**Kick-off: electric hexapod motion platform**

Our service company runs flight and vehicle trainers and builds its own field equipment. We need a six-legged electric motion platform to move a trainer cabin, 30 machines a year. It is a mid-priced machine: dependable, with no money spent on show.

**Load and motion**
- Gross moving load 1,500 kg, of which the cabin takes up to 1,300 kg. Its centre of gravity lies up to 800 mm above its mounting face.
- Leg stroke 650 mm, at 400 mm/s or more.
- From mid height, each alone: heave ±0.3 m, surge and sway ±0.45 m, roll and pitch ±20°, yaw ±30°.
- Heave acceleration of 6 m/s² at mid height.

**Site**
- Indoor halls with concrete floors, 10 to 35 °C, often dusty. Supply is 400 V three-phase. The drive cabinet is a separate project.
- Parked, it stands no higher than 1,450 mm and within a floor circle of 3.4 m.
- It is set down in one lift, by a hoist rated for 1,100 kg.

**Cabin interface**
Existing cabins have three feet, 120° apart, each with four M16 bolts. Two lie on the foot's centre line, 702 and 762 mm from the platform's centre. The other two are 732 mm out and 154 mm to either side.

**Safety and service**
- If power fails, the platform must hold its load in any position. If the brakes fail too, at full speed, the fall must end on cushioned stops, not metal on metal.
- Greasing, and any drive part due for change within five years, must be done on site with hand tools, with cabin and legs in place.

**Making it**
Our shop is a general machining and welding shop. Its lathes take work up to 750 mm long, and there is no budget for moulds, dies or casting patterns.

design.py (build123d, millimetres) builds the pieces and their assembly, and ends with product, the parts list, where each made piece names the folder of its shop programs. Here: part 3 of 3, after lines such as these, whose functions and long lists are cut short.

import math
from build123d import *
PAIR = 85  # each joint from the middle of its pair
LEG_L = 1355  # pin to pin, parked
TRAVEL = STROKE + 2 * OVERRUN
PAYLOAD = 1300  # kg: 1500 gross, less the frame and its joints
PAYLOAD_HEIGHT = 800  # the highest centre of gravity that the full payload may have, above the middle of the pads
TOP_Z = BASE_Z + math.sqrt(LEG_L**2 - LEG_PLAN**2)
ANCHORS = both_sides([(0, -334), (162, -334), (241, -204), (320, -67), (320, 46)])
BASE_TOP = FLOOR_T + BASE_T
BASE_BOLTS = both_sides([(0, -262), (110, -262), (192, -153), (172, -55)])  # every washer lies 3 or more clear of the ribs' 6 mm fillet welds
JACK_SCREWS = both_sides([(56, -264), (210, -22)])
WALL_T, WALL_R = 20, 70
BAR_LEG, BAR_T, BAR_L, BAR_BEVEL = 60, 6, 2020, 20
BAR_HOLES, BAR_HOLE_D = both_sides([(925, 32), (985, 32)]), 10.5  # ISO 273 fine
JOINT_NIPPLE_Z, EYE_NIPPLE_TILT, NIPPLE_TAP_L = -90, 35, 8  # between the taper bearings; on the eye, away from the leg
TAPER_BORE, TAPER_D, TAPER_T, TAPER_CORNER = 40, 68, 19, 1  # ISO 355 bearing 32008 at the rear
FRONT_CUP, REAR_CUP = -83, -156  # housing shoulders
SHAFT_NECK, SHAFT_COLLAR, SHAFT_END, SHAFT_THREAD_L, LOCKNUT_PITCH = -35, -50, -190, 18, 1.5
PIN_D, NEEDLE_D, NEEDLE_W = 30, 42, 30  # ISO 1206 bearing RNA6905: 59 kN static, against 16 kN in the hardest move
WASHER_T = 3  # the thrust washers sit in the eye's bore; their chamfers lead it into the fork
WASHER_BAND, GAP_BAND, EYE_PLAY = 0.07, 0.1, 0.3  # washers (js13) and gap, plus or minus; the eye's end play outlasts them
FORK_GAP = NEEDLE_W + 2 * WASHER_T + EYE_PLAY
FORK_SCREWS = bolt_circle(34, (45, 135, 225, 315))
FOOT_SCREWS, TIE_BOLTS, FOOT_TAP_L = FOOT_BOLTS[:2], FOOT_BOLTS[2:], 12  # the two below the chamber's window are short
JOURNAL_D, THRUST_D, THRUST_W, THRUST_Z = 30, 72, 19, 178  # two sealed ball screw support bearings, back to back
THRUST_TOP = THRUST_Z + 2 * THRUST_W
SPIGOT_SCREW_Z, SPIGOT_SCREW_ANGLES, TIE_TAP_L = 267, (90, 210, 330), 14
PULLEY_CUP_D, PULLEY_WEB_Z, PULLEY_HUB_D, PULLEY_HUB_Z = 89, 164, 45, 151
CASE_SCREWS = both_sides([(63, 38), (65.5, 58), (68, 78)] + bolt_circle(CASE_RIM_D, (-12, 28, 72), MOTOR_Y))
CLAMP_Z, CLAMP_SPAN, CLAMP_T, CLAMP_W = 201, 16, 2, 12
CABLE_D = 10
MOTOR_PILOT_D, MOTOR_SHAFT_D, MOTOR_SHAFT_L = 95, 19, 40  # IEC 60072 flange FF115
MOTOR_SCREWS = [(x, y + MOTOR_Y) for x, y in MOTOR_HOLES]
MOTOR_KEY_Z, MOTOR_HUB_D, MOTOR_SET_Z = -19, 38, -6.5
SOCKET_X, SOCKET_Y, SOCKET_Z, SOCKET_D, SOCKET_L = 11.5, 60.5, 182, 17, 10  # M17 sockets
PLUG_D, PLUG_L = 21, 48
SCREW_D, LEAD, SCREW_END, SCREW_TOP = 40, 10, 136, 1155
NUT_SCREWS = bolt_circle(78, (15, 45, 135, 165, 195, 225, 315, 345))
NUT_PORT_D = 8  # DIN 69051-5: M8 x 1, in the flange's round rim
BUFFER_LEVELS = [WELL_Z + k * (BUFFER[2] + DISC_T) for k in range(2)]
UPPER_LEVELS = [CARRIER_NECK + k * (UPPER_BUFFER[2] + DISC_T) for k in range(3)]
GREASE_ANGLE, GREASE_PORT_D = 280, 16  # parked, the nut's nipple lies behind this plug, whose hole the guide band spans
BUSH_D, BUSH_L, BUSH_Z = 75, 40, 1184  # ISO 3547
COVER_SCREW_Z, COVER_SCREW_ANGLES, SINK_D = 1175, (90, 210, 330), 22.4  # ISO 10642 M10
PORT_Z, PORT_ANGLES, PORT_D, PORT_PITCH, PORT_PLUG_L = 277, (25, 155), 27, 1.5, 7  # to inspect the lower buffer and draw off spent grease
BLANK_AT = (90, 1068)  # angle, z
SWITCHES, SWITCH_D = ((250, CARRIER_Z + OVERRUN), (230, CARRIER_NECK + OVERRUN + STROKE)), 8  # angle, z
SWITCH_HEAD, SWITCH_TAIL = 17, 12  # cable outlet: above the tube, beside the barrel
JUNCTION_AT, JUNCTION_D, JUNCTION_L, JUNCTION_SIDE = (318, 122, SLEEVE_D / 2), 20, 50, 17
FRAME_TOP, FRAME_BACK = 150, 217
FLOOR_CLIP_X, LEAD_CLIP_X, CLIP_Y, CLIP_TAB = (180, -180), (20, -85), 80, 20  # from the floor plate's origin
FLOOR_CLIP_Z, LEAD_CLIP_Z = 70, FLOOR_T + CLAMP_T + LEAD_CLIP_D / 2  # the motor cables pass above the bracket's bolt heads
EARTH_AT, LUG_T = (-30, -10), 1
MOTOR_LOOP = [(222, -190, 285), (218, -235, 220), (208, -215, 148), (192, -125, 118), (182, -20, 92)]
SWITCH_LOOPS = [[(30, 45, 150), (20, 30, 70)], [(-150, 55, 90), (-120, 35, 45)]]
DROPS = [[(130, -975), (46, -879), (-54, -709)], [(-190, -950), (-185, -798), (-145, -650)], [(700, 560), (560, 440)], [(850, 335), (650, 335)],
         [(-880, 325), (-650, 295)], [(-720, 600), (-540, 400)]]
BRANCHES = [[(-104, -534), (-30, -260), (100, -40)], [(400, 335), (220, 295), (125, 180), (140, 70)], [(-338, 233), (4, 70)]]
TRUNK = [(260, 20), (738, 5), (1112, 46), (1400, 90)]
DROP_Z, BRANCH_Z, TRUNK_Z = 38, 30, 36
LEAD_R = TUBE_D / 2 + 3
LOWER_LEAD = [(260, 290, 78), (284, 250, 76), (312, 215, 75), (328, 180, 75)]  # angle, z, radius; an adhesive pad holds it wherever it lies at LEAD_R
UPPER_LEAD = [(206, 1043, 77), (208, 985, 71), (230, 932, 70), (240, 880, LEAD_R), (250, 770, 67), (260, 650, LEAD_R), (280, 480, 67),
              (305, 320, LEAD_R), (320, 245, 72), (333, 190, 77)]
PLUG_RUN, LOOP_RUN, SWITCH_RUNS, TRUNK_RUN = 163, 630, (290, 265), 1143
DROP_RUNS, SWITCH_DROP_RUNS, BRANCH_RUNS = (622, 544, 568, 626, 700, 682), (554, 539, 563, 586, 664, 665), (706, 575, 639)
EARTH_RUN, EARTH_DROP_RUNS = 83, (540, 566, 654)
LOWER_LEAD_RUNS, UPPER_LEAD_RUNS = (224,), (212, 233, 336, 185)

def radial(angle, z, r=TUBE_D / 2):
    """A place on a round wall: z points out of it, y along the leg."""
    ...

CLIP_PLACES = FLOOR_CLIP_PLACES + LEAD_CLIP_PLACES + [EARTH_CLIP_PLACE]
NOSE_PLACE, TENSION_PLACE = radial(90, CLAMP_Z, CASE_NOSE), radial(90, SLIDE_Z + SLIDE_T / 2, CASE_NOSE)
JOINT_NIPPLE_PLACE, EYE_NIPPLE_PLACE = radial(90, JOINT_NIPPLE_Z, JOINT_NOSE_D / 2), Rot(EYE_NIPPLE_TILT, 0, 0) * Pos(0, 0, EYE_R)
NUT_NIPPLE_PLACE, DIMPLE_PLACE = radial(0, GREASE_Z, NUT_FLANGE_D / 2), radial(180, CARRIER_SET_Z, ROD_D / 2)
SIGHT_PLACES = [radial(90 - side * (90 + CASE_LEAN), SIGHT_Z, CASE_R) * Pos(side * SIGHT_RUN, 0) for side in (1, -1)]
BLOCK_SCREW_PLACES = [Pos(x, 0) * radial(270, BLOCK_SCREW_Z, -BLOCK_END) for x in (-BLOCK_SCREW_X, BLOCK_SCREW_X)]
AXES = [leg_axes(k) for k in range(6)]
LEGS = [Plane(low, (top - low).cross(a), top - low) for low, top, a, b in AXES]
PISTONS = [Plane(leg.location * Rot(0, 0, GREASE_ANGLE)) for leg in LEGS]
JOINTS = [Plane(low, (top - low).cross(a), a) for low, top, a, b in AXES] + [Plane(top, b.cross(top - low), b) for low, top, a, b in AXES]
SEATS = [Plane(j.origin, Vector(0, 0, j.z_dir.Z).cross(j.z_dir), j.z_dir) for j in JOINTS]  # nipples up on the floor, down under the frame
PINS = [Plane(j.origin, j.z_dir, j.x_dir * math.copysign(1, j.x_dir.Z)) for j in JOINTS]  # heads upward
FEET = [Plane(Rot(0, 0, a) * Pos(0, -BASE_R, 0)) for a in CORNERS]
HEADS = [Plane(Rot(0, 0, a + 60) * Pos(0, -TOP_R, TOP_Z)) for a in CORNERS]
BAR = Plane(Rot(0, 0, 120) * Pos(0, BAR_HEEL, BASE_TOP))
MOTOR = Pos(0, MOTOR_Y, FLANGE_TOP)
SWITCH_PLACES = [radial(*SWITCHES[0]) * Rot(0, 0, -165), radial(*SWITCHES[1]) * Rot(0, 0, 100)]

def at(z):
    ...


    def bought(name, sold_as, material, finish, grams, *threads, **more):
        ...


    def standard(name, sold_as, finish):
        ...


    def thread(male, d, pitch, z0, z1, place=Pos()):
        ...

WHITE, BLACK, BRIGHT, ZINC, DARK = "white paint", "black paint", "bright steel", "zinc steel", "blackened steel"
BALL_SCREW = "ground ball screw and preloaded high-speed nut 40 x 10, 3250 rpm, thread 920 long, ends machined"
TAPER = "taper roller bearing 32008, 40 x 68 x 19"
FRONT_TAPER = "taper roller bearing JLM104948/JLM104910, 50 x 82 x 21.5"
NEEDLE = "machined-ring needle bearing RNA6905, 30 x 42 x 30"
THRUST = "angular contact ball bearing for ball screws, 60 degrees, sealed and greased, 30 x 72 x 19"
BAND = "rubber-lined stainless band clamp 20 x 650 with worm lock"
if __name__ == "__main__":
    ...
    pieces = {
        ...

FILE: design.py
        **bought("Ball screw", BALL_SCREW, "bearing steel", BRIGHT, 8920, thread(True, JOURNAL_D, LOCKNUT_PITCH, SCREW_END, PULLEY_HUB_Z + 1.5)),

        **bought("Ball nut", BALL_SCREW, "bearing steel", "grey steel", 1200, thread(False, NUT_PORT_D, 1, -NIPPLE_TAP_L, 0, NUT_NIPPLE_PLACE)),
        **bought("Belt", "timing belt 510-5M-15, carbon cords, endless, 102 teeth, matched in pairs", "rubber", "black rubber", 28, flexible=True),
        **bought("Screw pulley", "timing pulley HTD 5M, 60 teeth, 33 wide, recessed, with offset hub, bore 30, keyway", "steel", DARK, 790),
        **bought("Motor pulley", "timing pulley HTD 5M, 30 teeth, two tracks for 15 mm belts, bore 19, keyway", "steel", DARK, 420,
                 thread(False, 6, 1, MOTOR_SHAFT_D / 2, MOTOR_HUB_D / 2, radial(180, MOTOR_SET_Z, 0))),
        **bought("Screw key", "round-ended drive key 8 x 7, 25 long", "steel C45", BRIGHT, 10),
        **bought("Motor key", "round-ended drive key 6 x 6, 32 long", "steel C45", BRIGHT, 9),
        **bought("Front bearing cup", FRONT_TAPER, "bearing steel 100Cr6", "ground steel", 130),
        **bought("Front bearing cone", FRONT_TAPER, "bearing steel 100Cr6", "ground steel", 290),
        **bought("Taper bearing cup", TAPER, "bearing steel 100Cr6", "ground steel", 89),
        **bought("Taper bearing cone", TAPER, "bearing steel 100Cr6", "ground steel", 181),
        **bought("Needle bearing cup", NEEDLE, "bearing steel 100Cr6", "ground steel", 90),
        **bought("Needle bearing needles", NEEDLE, "bearing steel 100Cr6", BRIGHT, 37),
        **bought("Screw bearing outer ring", THRUST, "bearing steel 100Cr6", "ground steel", 190),
        **bought("Screw bearing inner ring", THRUST, "bearing steel 100Cr6", "ground steel", 185),
        **bought("Buffer", "cast polyurethane hollow buffer 76 x 46 x 50, 97 Shore A, 570 J at 60 kN", "polyurethane rubber", "brown rubber", 180),
        **bought("Upper buffer", "cast polyurethane hollow buffer 98 x 79 x 21, 97 Shore A, 220 J at 55 kN", "polyurethane rubber", "brown rubber", 69),
        **bought("Fork shim", "laminated peelable shim 52.5 x 69 x 2", "stainless steel", BRIGHT, 12),
        **bought("Thrust washer", "chamfered thrust washer 30 x 42 x 3, oil-filled, thickness js13", "sintered bronze", "bronze", 13),
        **bought("Rod bush", "wrapped composite bush 70 x 75 x 40", "mild steel strip with sintered bronze and PTFE lining", "tin-plated steel", 170),
        **bought("Guide band", "piston guide strip 20 x 1.5, cut for a bore of 110", "PTFE", "brown plastic", 24, flexible=True),
        **bought("Joint locknut", "self-locking bearing nut M40 x 1.5", "steel", DARK, 105, thread(False, TAPER_BORE, LOCKNUT_PITCH, 0, 11)),
        **bought("Screw locknut", "precision bearing locknut M30 x 1.5", "steel", DARK, 75, thread(False, JOURNAL_D, LOCKNUT_PITCH, 0, 12)),
        **bought("Joint seal", "rotary shaft seal 62 x 85 x 8, type A, nbr", "rubber", "black rubber", 46),
        **bought("Screw seal", "rotary shaft seal 40 x 62 x 7, type A, nbr", "rubber", "black rubber", 27),
        **bought("Rod seal", "low-friction rod lip ring 70 x 80 x 8, nbr", "rubber", "black rubber", 9),
        **bought("Wiper", "rod wiper 70 x 80 x 7/10, nbr in a steel case", "rubber", "black rubber", 20),
        **bought("Pin washer", "heavy washer DIN 6340, 10.5 x 28 x 4", "hardened steel", DARK, 16),
        **bought("Tip circlip", "shaft circlip DIN 471 20 x 1.2, groove 19 x 1.3", "spring steel", DARK, 1.3, flexible=True),
        **bought("Grease nipple", "cone-head lubricator M6 x 1, hexagon 7", ZINC, ZINC, 3.1, thread(True, 6, 1, -5.5, 0)),
        **bought("Nut nipple", "funnel lubricator M8 x 1, for a pointed nozzle", ZINC, ZINC, 3.5, thread(True, NUT_PORT_D, 1, -5.5, 0)),
        **bought("Port plug", "low-collar brass blanking plug M27 x 1.5, sealant-coated", "brass", "brass", 42, thread(True, PORT_D, PORT_PITCH, -PORT_PLUG_L, 0)),
        **bought("Grease plug", "low-collar steel blanking plug M16 x 1.5, sealant-coated", "steel", WHITE, 13, thread(True, GREASE_PORT_D, PORT_PITCH, -PORT_PLUG_L, 0)),
        **bought("Carrier screw", "cone-point socket set screw M6 x 5, DIN 914", "steel 45H", DARK, 0.8, thread(True, 6, 1, -3.7, 0)),
        **bought("Limit switch", "inductive proximity sensor M8 x 1, 24 V PNP, normally closed, 3 mm, angled lead, with nut", "stainless steel", "dark grey plastic", 15,
                 thread(True, SWITCH_D, 1, -7, 0)),
        **bought("Switch connector", "M12 duo connector, 4 pins, two cable entries, with mounting clip", "nickel-plated brass", "nickel", 55),
        **bought("Power plug", "M17 power plug, 7 pins, 14 A", "zinc alloy and plastic", "black plastic", 45, thread(False, SOCKET_D, 1, -SOCKET_L, 0)),
        **bought("Encoder plug", "M17 signal plug, 12 pins", "zinc alloy and plastic", "black plastic", 45, thread(False, SOCKET_D, 1, -SOCKET_L, 0)),
        **bought("Cable clamp", "twin cable clip 2 x 10 mm, rubber-lined steel, M5", ZINC, "dark grey steel", 14),
        **bought("Floor clip", "cushioned steel stand-off cable clip for a bundle of 18 mm, M5", ZINC, "dark grey steel", 25),
        **bought("Lead clip", "cushioned steel cable clip for a cable of 5 mm, M5", ZINC, "dark grey steel", 8),
        **bought("Earth lock washer", "serrated lock washer DIN 6798 A, M6", "spring steel", ZINC, 0.4),
        **bought("Band clamp", BAND, "stainless steel", "stainless steel", 110, flexible=True),
        **bought("Band liner", BAND, "rubber", "black rubber", 45, flexible=True),
        **bought("Bowl clamp", "worm drive hose clamp 90-110 x 9, DIN 3017", "stainless steel", "stainless steel", 30, flexible=True),
        **bought("Filter", "open-cell foam air filter element 84 x 80", "foam", "dark grey foam", 12),
        **bought("Cable tie", "cable tie 7.6 x 370, nylon, 540 N", "pa66", "natural white nylon", 5.1, flexible=True),
        **bought("Floor anchor", "wedge anchor M12 with nut and washer, set through the plate", "steel", ZINC, 58),
        **bought("Bracket bolt", "hexagon bolt M16 x 35 with captive washer, class 10.9", "steel, class 10.9", ZINC, 108, thread(True, 16, 2, -32, 0)),
        **standard("Jack screw", "ISO4762 M10x60", ZINC),
        **standard("Bar screw", "ISO4762 M10x20", ZINC),
        **standard("Joint screw", "ISO4762 M8x30", DARK),
        **standard("Fork screw", "ISO4762 M10x30", DARK),
        **standard("Tie bolt", "ISO4762 M6x150", WHITE),
        **standard("Foot screw", "ISO4762 M6x25", WHITE),
        **standard("Sight plug", "ISO7380 M8x12", WHITE),
        **standard("Case screw", "ISO4762 M5x50", WHITE),
        **standard("Motor screw", "ISO4762 M8x25", ZINC),
        **standard("Motor washer", "ISO7089 M8", ZINC),
        **standard("Tension screw", "ISO4762 M5x45", WHITE),
        **standard("Pin screw", "ISO7380 M10x16", DARK),
        **standard("Spigot screw", "ISO7380 M10x16", WHITE),
        **standard("Blanking screw", "ISO7380 M6x6", WHITE),
        **standard("Earth screw", "ISO4762 M6x12", ZINC),
        **standard("Clamp screw", "ISO4762 M5x10", ZINC),
        **standard("Nut screw", "ISO4762 M8x25", DARK),
        **standard("Block screw", "ISO4762 M6x90", ZINC),
        **standard("Cover screw", "ISO10642 M10x20", WHITE),
        **standard("Set screw", "ISO4026 M6x6", ZINC),
        **standard("Case dowel", "ISO2338 10x36", WHITE),
        **standard("Tip bearing", "BEARING 6004", BRIGHT),
        **standard("O-ring", "ORING 106x2.4", "black rubber"),
    }

    def copies(name, k, count=1):
        """The copies of a piece that belong to leg, joint or corner k."""
        return [f"{name}-{k * count + i + 1}" for i in range(count)]

    def of(k, *names):
        return [f"{name}-{k + 1}" for name in names]

    def put(names, way=None, travel=None, **more):
        return {"put": [names] if isinstance(names, str) else names, **({"from": way, "travel": travel} if travel else {}), **more}

    def group(name, steps, way, travel, **more):
        return [{"group": name, "steps": steps}, put("@" + name, way, travel, **more)]

    def spot(frame, place):
        return Plane(frame.location * place)

    def outward(frame, angle):
        return spot(frame, radial(angle, 0)).z_dir

    UP = Vector(0, 0, 1)
    # Steel cap screws are class 12.9, countersunk and button heads 10.9. Every screw and metal thread takes medium thread locker, which also seals
    # those that pass a wall; the breather block is bedded in sealant.
    # Shaft seals, wiper, rod bush and lower buffers are sold tight for their seats, and are drawn as fitted
    bodies, joins, joints, loops, couples, stops, drives, hung = {"base": [], "platform": []}, [], [], [], [], [], [], []

    def cartridge(j):
        """Steps that build joint cartridge j and bolt it in."""
        axis, pin = JOINTS[j].z_dir, PINS[j].z_dir
        housing, seal, shaft, nut, cap, greaser, needle_cup, needles = of(
            j, "Joint housing", "Joint seal", "Joint shaft", "Joint locknut", "Joint cap", "Grease nipple", "Needle bearing cup", "Needle bearing needles")
        cup, cone = of(j, "Front bearing cup", "Taper bearing cup"), of(j, "Front bearing cone", "Taper bearing cone")
        washer, screws = copies("Thrust washer", j, 2), copies("Joint screw", j, 8)
        eye_greaser = f"Grease nipple-{j + 13}"
        bodies["base" if j < 6 else "platform"] += [housing, seal, cap, greaser, *cup, *screws]
        bodies[f"{'lower' if j < 6 else 'upper'} shaft {j % 6 + 1}"] = [shaft, nut, needle_cup, eye_greaser, *cone, *washer]
        joins.extend([[c, housing, "press"] for c in (*cup, seal)] + [[c, shaft, "press"] for c in (cone[0], needle_cup)])
        return [*group(f"cartridge {j + 1}", [
            put(housing), put([cup[0], cone[0]], axis, 40), put(seal, axis, 20), put([cup[1], cone[1]], -axis, 40), put(shaft, axis, 160),
            put(nut, -axis, 25), put(cap, -axis, 25), put(greaser, SEATS[j].y_dir, 15), put([needle_cup, needles], JOINTS[j].x_dir, 40),
            put(eye_greaser, spot(JOINTS[j], EYE_NIPPLE_PLACE).z_dir, 15), put(washer[0], pin, 10), put(washer[1], -pin, 10)], axis, 120),
            put(screws, axis, 90)]

    def pinned(j, fork, body):
        pin, washer, screw, needles = of(j, "Joint pin", "Pin washer", "Pin screw", "Needle bearing needles")
        bodies[body] += [pin, washer, screw, needles]
        joins.append([pin, fork, "press"])
        return [put(pin, PINS[j].z_dir, 62), put(washer, -PINS[j].z_dir, 10), put(screw, -PINS[j].z_dir, 20)]

    def layered(springs, discs):
        return [layer for pair in zip(springs, discs) for layer in pair] + springs[-1:]

    # Top frame (MAG fillet and groove welds), which then hangs on the crane
    for k, head in enumerate(HEADS):
        face, back, floor, pad, beam = of(k, "Corner face", "Corner back", "Corner floor", "Payload pad", "Frame beam")
        cheeks = copies("Corner cheek", k, 2)
        bodies["platform"] += [face, back, floor, pad, beam, *cheeks]
        joins += [[c, other, "weld"] for c in cheeks for other in (face, back, floor, pad)] + [[plate, wall, "weld"] for plate in (floor, pad) for wall in (face, back)]
        joins += [[beam, back, "weld"], [beam, f"Corner back-{(k + 2) % 3 + 1}", "weld"]]
        hung += group(f"corner {k + 1}", [put(face), put(cheeks, head.y_dir, 60), put(floor, head.y_dir, 60), put(back, head.y_dir, 100), put(pad, UP, 40)], UP, 200)
    hung.append(put(copies("Frame beam", 0, 3), UP, 120))
    for j in range(6, 12):
        hung += cartridge(j)

    # Legs, each built on the bench and pinned to the hanging frame. Both threads of the rod are tightened to 450 N m, with spanners in the rod's
    # cross holes and the carrier's vents and a bar through the fork. The fork's shim is peeled until the nut's nipple faces the grease plug with the
    # leg parked. The tension screw sets each belt to 250 N a strand before the motor's screws are tightened.
    # The clamp ring is tightened to 250 N m (20 kN on the outer rings); the locknut draws pulley and inner rings against the screw's shoulder.
    # Belts are changed with the machine parked on its buffers: the sleeve slides down once the connector's screw is out, the case comes off, and the
    # motor slides in. The belts then slip down off the pulleys, under the screw's end and out of the window; pins, tie bolts and bearings stay as set.
    for k, (leg, piston) in enumerate(zip(LEGS, PISTONS)):
        n, u = k + 1, leg.z_dir
        flange, spigot, tube, cover, chamber, case, carrier, screw, nut, striker, band, rod_set, clamp, seal = of(
            k, "Motor flange", "Tube spigot", "Tube", "Front cover", "Bearing chamber", "Belt case", "Nut carrier", "Ball screw", "Ball nut", "Striker",
            "Guide band", "Set screw", "Clamp ring", "Screw seal")
        sight, outer, inner, belts, dowel, port, switch, clip_screw = (copies(name, k, 2) for name in (
            "Sight plug", "Screw bearing outer ring", "Screw bearing inner ring", "Belt", "Case dowel", "Port plug", "Limit switch", "Clamp screw"))
        pulley_set, foot_screws = f"Set screw-{n + 6}", copies("Foot screw", k, len(FOOT_SCREWS))
        fork_screws, tie_bolts, case_screws, motor_screws, washers, nut_screws, cover_screws, spigot_screws, block_screws, rings, discs, top_rings, top_discs = (
            copies(name, k, len(pattern)) for name, pattern in (
                ("Fork screw", FORK_SCREWS), ("Tie bolt", TIE_BOLTS), ("Case screw", CASE_SCREWS), ("Motor screw", MOTOR_SCREWS), ("Motor washer", MOTOR_SCREWS),
                ("Nut screw", NUT_SCREWS), ("Cover screw", COVER_SCREW_ANGLES), ("Spigot screw", SPIGOT_SCREW_ANGLES), ("Block screw", BLOCK_SCREW_PLACES),
                ("Buffer", BUFFER_LEVELS), ("Buffer disc", BUFFER_LEVELS[1:]), ("Upper buffer", UPPER_LEVELS), ("Upper buffer disc", UPPER_LEVELS[1:])))
        lower_stack, upper_stack = layered(rings, discs) + [striker], layered(top_rings, top_discs)
        bodies[f"barrel {n}"] = [
            flange, spigot, tube, cover, chamber, case, clamp, seal, *lower_stack, *sight, *outer, *belts, *dowel, *port, *switch, *clip_screw,
            *fork_screws, *tie_bolts, *foot_screws, *case_screws, *motor_screws, *washers, *cover_screws, *spigot_screws, *block_screws,
            *of(k, "Lower fork", "End cover", "Chamber sleeve", "Servo motor", "Motor slide", "Tension screw", "Power plug", "Encoder plug", "Switch connector",
                "Cable clamp", "Grease plug", "Blanking screw", "Rod bush", "Rod seal", "Wiper", "O-ring", "Breather block", "Canister head", "Canister",
                "Filter bowl", "Filter", "Saddle", "Band clamp", "Band liner", "Bowl clamp")]
        bodies[f"piston {n}"] = [carrier, nut, rod_set, band, *upper_stack, *nut_screws, *of(k, "Nut nipple", "Carrier screw", "Rod", "Fork shim", "Upper fork")]
        bodies[f"spindle {n}"] = [screw, *inner, *of(k, "Screw locknut", "Screw pulley", "Screw key", "Tip bearing", "Tip ring", "Tip circlip")]
        bodies[f"rotor {n}"] = [pulley_set, *of(k, "Motor rotor", "Motor pulley", "Motor key")]
        joins += [[spigot, tube, "press"], *[[c, clamp, "press"] for c in (seal, *rings)], [striker, rings[-1], "press"],
                  *[[c, carrier, "press"] for c in top_rings[:-1]], [top_rings[-1], carrier, "snap"],
                  *[[d, flange, "press"] for d in dowel], *[[c, cover, "press"] for c in of(k, "Rod bush", "Wiper")],
                  [*of(k, "Tip ring", "Tip bearing"), "snap"], [*of(k, "Filter", "Filter bowl"), "press"],
                  [*of(k, "Band liner", "Tube"), "clamp"], [*of(k, "Band liner", "Canister"), "clamp"], [*of(k, "Bowl clamp", "Canister"), "clamp"],
                  [*of(k, "Saddle", "Tube"), "glue"]]
        hung += group(f"leg {n}", [
            put(tube), *group(f"spigot unit {n}", [
                put(spigot), *[put(list(bearing), u, 110) for bearing in zip(outer, inner)], *group(f"clamp unit {n}", [put(clamp), put(seal, -u, 20)], u, 70),
                *[put(layer, u, 90) for layer in lower_stack]], -u, 120),
            *[put(s, outward(leg, a), 30) for s, a in zip(spigot_screws, SPIGOT_SCREW_ANGLES)],
            *group(f"piston unit {n}", [
                put([screw, nut]), put(carrier, u, 880), put(nut_screws, -u, 40), put(f"Nut nipple-{n}", piston.x_dir, 20),
                put(f"Tip bearing-{n}", u, 30), put(f"Tip circlip-{n}", u, 15), put(f"Tip ring-{n}", u, 30),
                put(f"Rod-{n}", u, 800), put(f"Carrier screw-{n}", -piston.x_dir, 30), put(band, in_place="opened"), *[put(layer, u, 900) for layer in upper_stack],
                *group(f"cover unit {n}", [
                    put(cover), put(f"Rod bush-{n}", u, 85), put(f"Rod seal-{n}", u, 40), put(f"Wiper-{n}", u, 20), put(f"O-ring-{n}", u, 55)], u, 140),
                put(f"Fork shim-{n}", u, 20), put(f"Upper fork-{n}", u, 60), put(rod_set, piston.y_dir, 40)], u, 1170),
            *[put(s, outward(leg, a), 30) for s, a in zip(cover_screws, COVER_SCREW_ANGLES)],
            *group(f"flange unit {n}", [put(flange), put(dowel, u, 40), put(f"Motor slide-{n}", -u, 20)], -u, 130),
            put(f"Screw key-{n}", path=[leg.y_dir * 7, -u * 50]), put(f"Screw pulley-{n}", -u, 90), put(f"Screw locknut-{n}", -u, 30),
            *group(f"motor unit {n}", [
                put(of(k, "Servo motor", "Motor rotor")), put(f"Motor key-{n}", leg.y_dir, 10), put(f"Motor pulley-{n}", -u, 50), put(pulley_set, -leg.x_dir, 50)], u, 70),
            put(chamber, -u, 100), *group(f"foot {n}", [put(f"End cover-{n}"), put(f"Lower fork-{n}", -u, 20), put(fork_screws, u, 70)], -u, 40),
            put(tie_bolts + foot_screws, -u, 160),
            put(belts, in_place="threaded"),  # endless: through the window, under the screw's end and up onto both pulleys, with the motor slid in
            put(f"Tension screw-{n}", leg.y_dir, 55), put(washers, u, 250), put(motor_screws, u, 260),
            put(case, path=[-u * 45, leg.y_dir * 80]), put(case_screws, -u, 60), *[put(p, spot(leg, place).z_dir, 20) for p, place in zip(sight, SIGHT_PLACES)],
            *[put(p, outward(leg, a), 15) for p, a in zip(port, PORT_ANGLES)], *[put(s, outward(leg, a), 15) for s, (a, z) in zip(switch, SWITCHES)],
            put(f"Grease plug-{n}", outward(leg, GREASE_ANGLE), 15), put(f"Blanking screw-{n}", outward(leg, BLANK_AT[0]), 15),
            put(f"Chamber sleeve-{n}", -u, 220), put(f"Switch connector-{n}", outward(leg, JUNCTION_AT[0]), 20), put(clip_screw[1], outward(leg, JUNCTION_AT[0]), 40),
            put(f"Saddle-{n}", -leg.y_dir, 20),
            *group(f"breather {n}", [
                put(f"Filter bowl-{n}"), put(f"Filter-{n}", u, 100), put(f"Canister-{n}", u, 30), put(f"Canister head-{n}", u, 30),
                put(f"Breather block-{n}", u, 30), put(f"Bowl clamp-{n}", -u, 100)], -leg.y_dir, 60),
            put(block_screws, -leg.y_dir, 100), put(of(k, "Band clamp", "Band liner"), in_place="wound")], -u, 80)
        hung += pinned(k + 6, f"Upper fork-{n}", f"piston {n}")

        low, top = JOINTS[k], JOINTS[k + 6]
        # Swivels, pins and twist have no stops: their ranges are those that the six strokes reach, with a few degrees to spare
        joints += [
            {"name": f"lower swivel {n}", "type": "hinge", "on": "base", "moves": f"lower shaft {n}", "at": low.origin, "axis": low.z_dir, "range": [-60, 60]},
            {"name": f"lower pin {n}", "type": "hinge", "on": f"lower shaft {n}", "moves": f"barrel {n}", "at": low.origin, "axis": -low.x_dir, "range": [-29, 44]},
            {"name": f"leg {n}", "type": "turn-slide", "on": f"barrel {n}", "moves": f"piston {n}", "at": leg.origin + u * BUSH_Z, "axis": u,
             "range": {"slide": [0, TRAVEL], "turn": [-80, 80]}},
            {"name": f"upper pin {n}", "type": "hinge", "on": f"piston {n}", "moves": f"upper shaft {n}", "at": top.origin, "axis": top.x_dir, "range": [-58, 35]},
            {"name": f"screw {n}", "type": "hinge", "on": f"barrel {n}", "moves": f"spindle {n}", "at": leg.origin + u * THRUST_TOP, "axis": u},
            {"name": f"motor {n}", "type": "hinge", "on": f"barrel {n}", "moves": f"rotor {n}", "at": spot(leg, MOTOR).origin, "axis": u}]
        if k == 0:
            joints.append({"name": "upper swivel 1", "type": "hinge", "on": "upper shaft 1", "moves": "platform", "at": top.origin, "axis": top.z_dir, "range": [-75, 75]})
        else:  # the other upper swivels close the loops, each at its two roller bearings
            loops += [{"between": [f"upper shaft {n}", "platform"], "at": top.origin + top.z_dir * z, "axis": top.z_dir} for z in (FRONT_CUP, REAR_CUP)]
        # The rod's twist also screws the nut along, by under 2 mm, which the controller corrects; that is left out here
        couples += [{"follows": f"screw {n}", "drive": f"leg {n}.slide", "ratio": -360 / LEAD, "between": of(k, "Ball screw", "Ball nut"), "unit": True},
                    *[{"follows": f"motor {n}", "drive": f"screw {n}", "between": of(k, "Motor pulley", "Screw pulley"), "belt": belt} for belt in belts]]
        stops += [{"joint": f"leg {n}.slide", "at": 0, "between": [nut, striker]}, {"joint": f"leg {n}.slide", "at": TRAVEL, "between": [top_rings[-1], cover]}]
        # 8 and 25 N m through the 2:1 belts and the 10 mm lead, at 87% efficiency; near full speed the motor gives 5.4 kN without end, and the brake holds
        # 20 kN. Weight and payload, at its highest centre of gravity, ask 3.2 kN at mid height, 8.4 kN in the worst pose between the switches and
        # 9.8 kN at the buffers, which the brake holds twice over; a heave of 9 m/s2 takes 19 N m, most of it to speed up rotor and screw.
        drives.append({"joint": f"leg {n}.slide", "by": of(k, "Servo motor", "Motor rotor"), "rated": 8700, "peak": 27000, "speed": 465, "brake": True})

    # Brackets (MAG fillet welds): each enters two lower forks with its two cartridges
    for k in range(3):
        base, wall, rib = of(k, "Bracket base", "Bracket wall", "Middle rib")
        ribs = [rib, *copies("Side rib", k, 2)]
        joins += [[wall, base, "weld"]] + [[r, other, "weld"] for r in ribs for other in (base, wall)]
        hung += group(f"bracket {k + 1}", [put(base), put(wall, UP, 50), put(ribs, -FEET[k].y_dir, 100), put(copies("Jack screw", k, len(JACK_SCREWS)), UP, 30),
                                           put(f"Earth lock washer-{k + 1}", UP, 20), put(f"Earth screw-{k + 1}", UP, 20),
                                           *cartridge(2 * k), *cartridge(2 * k + 1)], -JOINTS[2 * k].z_dir, 90)
        for j in (2 * k, 2 * k + 1):
            hung += pinned(j, f"Lower fork-{j + 1}", f"barrel {j + 1}")

    # On site the machine is lowered onto its loose floor plates and bolted to them. A second setting bar, which is taken away again, spaces the
    # brackets along two sides while the two anchors that the fitted bar covers are set. The fitted bar closes the triangle, and only then are the
    # other anchors drilled through the plates.
    floor_plates, anchors = copies("Floor plate", 0, 3), copies("Floor anchor", 0, 3 * len(ANCHORS))
    *bar_screws, spare_screw = copies("Bar screw", 0, len(BAR_HOLES) + 1)
    covered, free = [], []
    for anchor, (foot, (x, y)) in zip(anchors, [(foot, hole) for foot in FEET for hole in ANCHORS]):
        steps = covered if 0 < BAR.to_local_coords(foot.from_local_coords((x, y))).Y < BAR_LEG else free
        steps.append(put(anchor, path=[UP * 40, foot.x_dir * 2 * x + foot.y_dir * (y - 100)]))
    order = [put(floor_plates), put(copies("Floor clip", 0, 6) + copies("Lead clip", 0, 9), UP, 20),
             put(copies("Clamp screw", 0, 12 + 3 * len(CLIP_PLACES))[12:], UP, 30), *group("machine", hung, UP, 60),
             *[put(bolt, path=[UP * 35, foot.x_dir * 2 * x if abs(x) > PAIR + WALL_R else foot.y_dir * y])
               for k, foot in enumerate(FEET) for bolt, (x, y) in zip(copies("Bracket bolt", k, len(BASE_BOLTS)), BASE_BOLTS)],
             *covered, put("Setting bar-1", path=[[0, 0, 20], BAR.y_dir * 400]), put(bar_screws + [spare_screw], UP, 30), *free]
    for k, leg in enumerate(LEGS):
        order += [put(of(k, "Power plug", "Encoder plug"), -leg.z_dir, 20), put(f"Cable clamp-{k + 1}", leg.y_dir, 20), put(copies("Clamp screw", k, 2)[0], leg.y_dir, 30)]
    ties = copies("Cable tie", 0, 2)
    bodies["platform"] += ties
    joins += [[tie, "Frame beam-1", "tie"] for tie in ties]
    order.append(put(ties, in_place="tied"))

    # The cabinet is left out: the cables end open on their way to it.
    # Supply rails, all from the cabinet:
    #   400 V three-phase, behind the isolator and 32 A fuses, feeds six servo drives; each limits its motor to 7.4 A, and to 26 A for a second
    #   24 V, 10 A, backed by a battery of 7 Ah, feeds the safety controller, six brakes (0.8 A each, fused 2 A) and twelve limit switches (0.02 A each, fused 1 A)
    #   12 V, limited to 0.2 A, from each drive feeds its encoder
    # In each leg:
    #   motor: its drive's U, V, W and PE, by the power cable; its bare flange earths the leg. With the torque off, a normally closed contactor puts
    #     braking resistors of 1.5 ohm on the windings: a leg whose brake is open or has failed then sinks at 30 mm/s at most, from any height
    #   brake, closed without current: its drive's brake output, by two cores of the power cable
    #   encoder and winding thermistor: its drive's feedback input, by the encoder cable
    #   two limit switches, normally closed (pin 2): two inputs of the safety controller, by their leads, the connector and the switch cable
    # Each bracket has an earth wire of its own; the top frame is earthed with the cabin that is bolted to it.
    # The stop buttons, on cabinet and cabin, and the gate of the fence work the two-channel safety controller: it stops all drives, takes their torque
    # off and lets the brakes fall in. It does the same when a limit switch's 24 V drops, as it also does with a cut lead, a loose plug or a blown fuse;
    # the encoder's safe position is the second channel. The lower switches are muted while the legs creep to or from the parked position.
    # After a trip, a key switch and a hold-to-run button select recovery: an open switch, upper or lower, then bars only the way further into its end,
    # and the legs back off and park at a safely limited 30 mm/s. Without mains or with a dead drive, the same button lifts the brakes from the battery,
    # longest legs first, and the cabin's weight lowers it against the braking resistors onto the buffers.
    # Either belt holds the leg. At each start the drive sweeps a small torque from 100 to 600 Hz and finds where the rotor rings against the screw's
    # inertia: near 340 Hz on two belts, 240 on one. A fall of 15% from the stored value bars the lift.
    POWER = [("U", "1", "black", 7.4), ("V", "2", "brown", 7.4), ("W", "3", "grey", 7.4), ("PE", "4", "green-yellow", 0),
             ("BRAKE+", "5", "red", 0.8), ("BRAKE-", "6", "blue", 0.8)]
    FEEDBACK = [(net, str(pin + 1), colour, 0.2) for pin, (net, colour) in enumerate(zip(
        "12V GND SIN+ SIN- COS+ COS- DATA+ DATA- CLOCK+ CLOCK- TEMP+ TEMP-".split(), "red blue green yellow grey pink black violet white brown orange turquoise".split()))]
    LIMITS = [("24V", "1", "brown", 0.04), ("OUT", "2", "white", 0.02), ("0V", "3", "blue", 0.04), ("IN", "4", "black", 0.02)]
    ends, holds, runs, wires, cables, leads = {}, {}, [], [], [], []

    def point(frame, place):
        return spot(frame, place).origin

    def on_floor(points, z):
        return [Vector(x, y, z) for x, y in points]

    ends["cabinet"] = {"by": "open", "at": on_floor(TRUNK, TRUNK_Z)[-1], "out": Vector(TRUNK[-2]) - Vector(TRUNK[-1]), "pitch": 0.2}
    holds["middle"] = {"at": on_floor(TRUNK, TRUNK_Z)[0], "along": [1, 0, 0]}
    runs.append({"via": ["middle", TRUNK_RUN, *on_floor(TRUNK[1:-1], TRUNK_Z), "cabinet"], "cover": "white ties"})
    for c, branch in enumerate(BRANCHES):
        first, rest = Vector(*branch[0], BRANCH_Z), on_floor(branch[1:], DROP_Z)
        holds[f"pair{c + 1}"] = {"at": first, "along": rest[0] - first}
        runs.append({"via": [f"pair{c + 1}", BRANCH_RUNS[c], *rest, "middle"], "cover": "white ties"})
        foot, earth = FEET[c], f"earth{c + 1}"
        clip = point(foot, Pos(EARTH_AT[0], CLIP_Y, LEAD_CLIP_Z))
        ends[earth] = {"on": f"Earth screw-{c + 1}", "by": "ring M6", "at": point(foot, Pos(*EARTH_AT, BASE_TOP)), "out": foot.y_dir, "row": UP}
        holds[f"{earth}clip"] = {"by": f"Lead clip-{c + 7}", "at": clip, "along": foot.y_dir}
        runs.append([earth, EARTH_RUN, f"{earth}clip", EARTH_DROP_RUNS[c], clip + foot.y_dir * 120, f"pair{c + 1}"])
        wires.append(["PE", f"{earth}.1", f"cabinet.{earth}", "6 mm2 green-yellow"])
    for k, leg in enumerate(LEGS):
        n, u, side, foot = k + 1, leg.z_dir, (1, -1)[k % 2], FEET[k // 2]
        pair = f"pair{k // 2 + 1}"
        holds[f"floor{n}"] = {"by": f"Floor clip-{n}", "at": point(foot, Pos(FLOOR_CLIP_X[k % 2], CLIP_Y, FLOOR_CLIP_Z)), "along": foot.y_dir}
        runs.append({"via": [f"floor{n}", DROP_RUNS[k], *on_floor(DROPS[k], DROP_Z), pair], "cover": "white ties"})
        for end, plug, x, by, kind, cores in ((f"power{n}", "Power plug", 1, "M17 7", "6x1.5", POWER), (f"encoder{n}", "Encoder plug", -1, "M17 12", "12x0.25", FEEDBACK)):
            ends[end] = {"on": f"Servo motor-{n}", "drawn": f"{plug}-{n}", "by": by, "at": point(leg, MOTOR * Pos(x * SOCKET_X, SOCKET_Y, SOCKET_Z - PLUG_L)), "out": -u}
            holds[f"{end}clamp"] = {"by": f"Cable clamp-{n}", "at": point(leg, NOSE_PLACE * Pos(-x * CLAMP_SPAN, 0, CLAMP_T + CABLE_D / 2)), "along": -u}
            loop = [point(foot, Pos(side * a - x * CABLE_D * 0.6, b, z)) for a, b, z in MOTOR_LOOP]
            runs.append([end, PLUG_RUN, f"{end}clamp", LOOP_RUN, *loop, f"floor{n}"])
            cables.append({"kind": f"{kind} screened robot cable orange", "d": CABLE_D, "from": end, "to": "cabinet",
                           "cores": [[f"M{n} {net}", pin, f"{end}_{pin}", colour, amps] for net, pin, colour, amps in cores]})
        junction = radial(*JUNCTION_AT) * Pos(JUNCTION_SIDE, 0, JUNCTION_D / 2 + 1)
        ends[f"limits{n}"] = {"on": f"Switch connector-{n}", "by": "mould", "at": point(leg, junction * Pos(0, -JUNCTION_L / 2)), "out": -u}
        clip = point(foot, Pos(LEAD_CLIP_X[k % 2], CLIP_Y, LEAD_CLIP_Z))
        holds[f"clip{n}"] = {"by": f"Lead clip-{n}", "at": clip, "along": foot.y_dir}
        runs.append([f"limits{n}", SWITCH_RUNS[k % 2], *[point(foot, Pos(p)) for p in SWITCH_LOOPS[k % 2]], f"clip{n}",
                     SWITCH_DROP_RUNS[k], clip + foot.y_dir * 120, pair])
        cables.append({"kind": "4x0.25 robot cable black", "from": f"limits{n}", "to": "cabinet",
                       "cores": [[f"L{n} {net}", pin, f"limits{n}_{pin}", colour, amps] for net, pin, colour, amps in LIMITS]})
        for i, (name, net, way, lengths) in enumerate((("Lower", "IN", LOWER_LEAD, LOWER_LEAD_RUNS), ("Upper", "OUT", UPPER_LEAD, UPPER_LEAD_RUNS))):
            via, pads = ["switch", lengths[0]], {}
            for angle, z, r in way:
                here = point(leg, radial(angle, z, r))
                if r == LEAD_R:
                    pads[f"pad{z}"] = {"by": "glue", "on": f"Tube-{n}", "at": here, "along": -u}
                via += [f"pad{z}", lengths[len(pads)]] if r == LEAD_R else [here]
            leads.append({
                "name": f"{name} switch lead {n}", "holds": pads, "runs": [via + ["connector"]],
                "ends": {"switch": {"on": f"Limit switch-{2 * k + i + 1}", "by": "lead", "at": point(leg, SWITCH_PLACES[i] * Pos(0, SWITCH_TAIL, SWITCH_HEAD)),
                                    "out": spot(leg, SWITCH_PLACES[i]).y_dir},
                         "connector": {"on": f"Switch connector-{n}", "by": "mould", "at": point(leg, junction * Pos(8 * i - 4, JUNCTION_L / 2)), "out": u}},
                "cables": [{"kind": "3x0.25 cable black", "from": "switch", "to": "connector", "cores": [
                    [f"L{n} 24V", "1", "1", "brown", 0.02], [f"L{n} 0V", "3", "3", "blue", 0.02], [f"L{n} {net}", "2", "42"[i], "white", 0.02]]}]})

    def pose(seconds, shift=(0, 0, 0), turn=(0, 0, 0), heave=420):
        """Strokes that shift and turn the platform from mid height."""
        move = Pos(shift) * at(TOP_Z + heave) * Rot(*turn) * at(-TOP_Z)
        return {"move": {f"leg {k + 1}.slide": round(((move * Pos(top)).position - low).length - LEG_L) for k, (low, top, a, b) in enumerate(AXES)}, "seconds": seconds}

    def between(faces, band):
        """Two faces that share the band of the size between them."""
        return {"features": [{"at": face, "place": band / 2} for face in faces]}

    washer_r = (PIN_D + NEEDLE_D) / 4
    fork_gap = between([[side * FORK_GAP / 2, 0, washer_r] for side in (-1, 1)], GAP_BAND)
    tolerances = {"Lower fork": fork_gap, "Upper fork": fork_gap, "Thrust washer": between([[washer_r, 0, z] for z in (0, WASHER_T)], WASHER_BAND)}

    product = {
        "name": "Electric hexapod motion base",
        "yearly": 30,
        "pieces": pieces,
        "bodies": bodies,
        "joins": joins,
        "tolerances": tolerances,
        "joints": joints,
        "loops": loops,
        "couples": couples,
        "stops": stops,
        "drives": drives,
        "tools": [{"on": "Payload pad-1", "at": [0, 0, TOP_Z + FRAME_TOP + PAYLOAD_HEIGHT], "payload_kg": PAYLOAD}],
        "harnesses": [{"name": "Leg cables", "ends": ends, "holds": holds, "runs": runs, "wires": wires, "cables": cables}, *leads],
        "order": order,
        "show": [pose(1.2), pose(0.9, heave=795), pose(1.1, (0, -380, 0), (12, 0, 0)), pose(1.2, (380, 0, 0), (0, -14, 0)),
                 pose(1.1, turn=(0, 0, 24)), pose(1.1, turn=(-18, 10, 0)), pose(1.3, heave=0)],
        "carries": [{"on": copies("Payload pad", 0, 3), "newtons": 9.81 * PAYLOAD}],
        "stands": False,
        "mounted": floor_plates + anchors,
        "spec": {"volts": 400, "grams": 880000},  # an estimate: 860 kg for the machine, 20 kg for setting bar and cables
    }
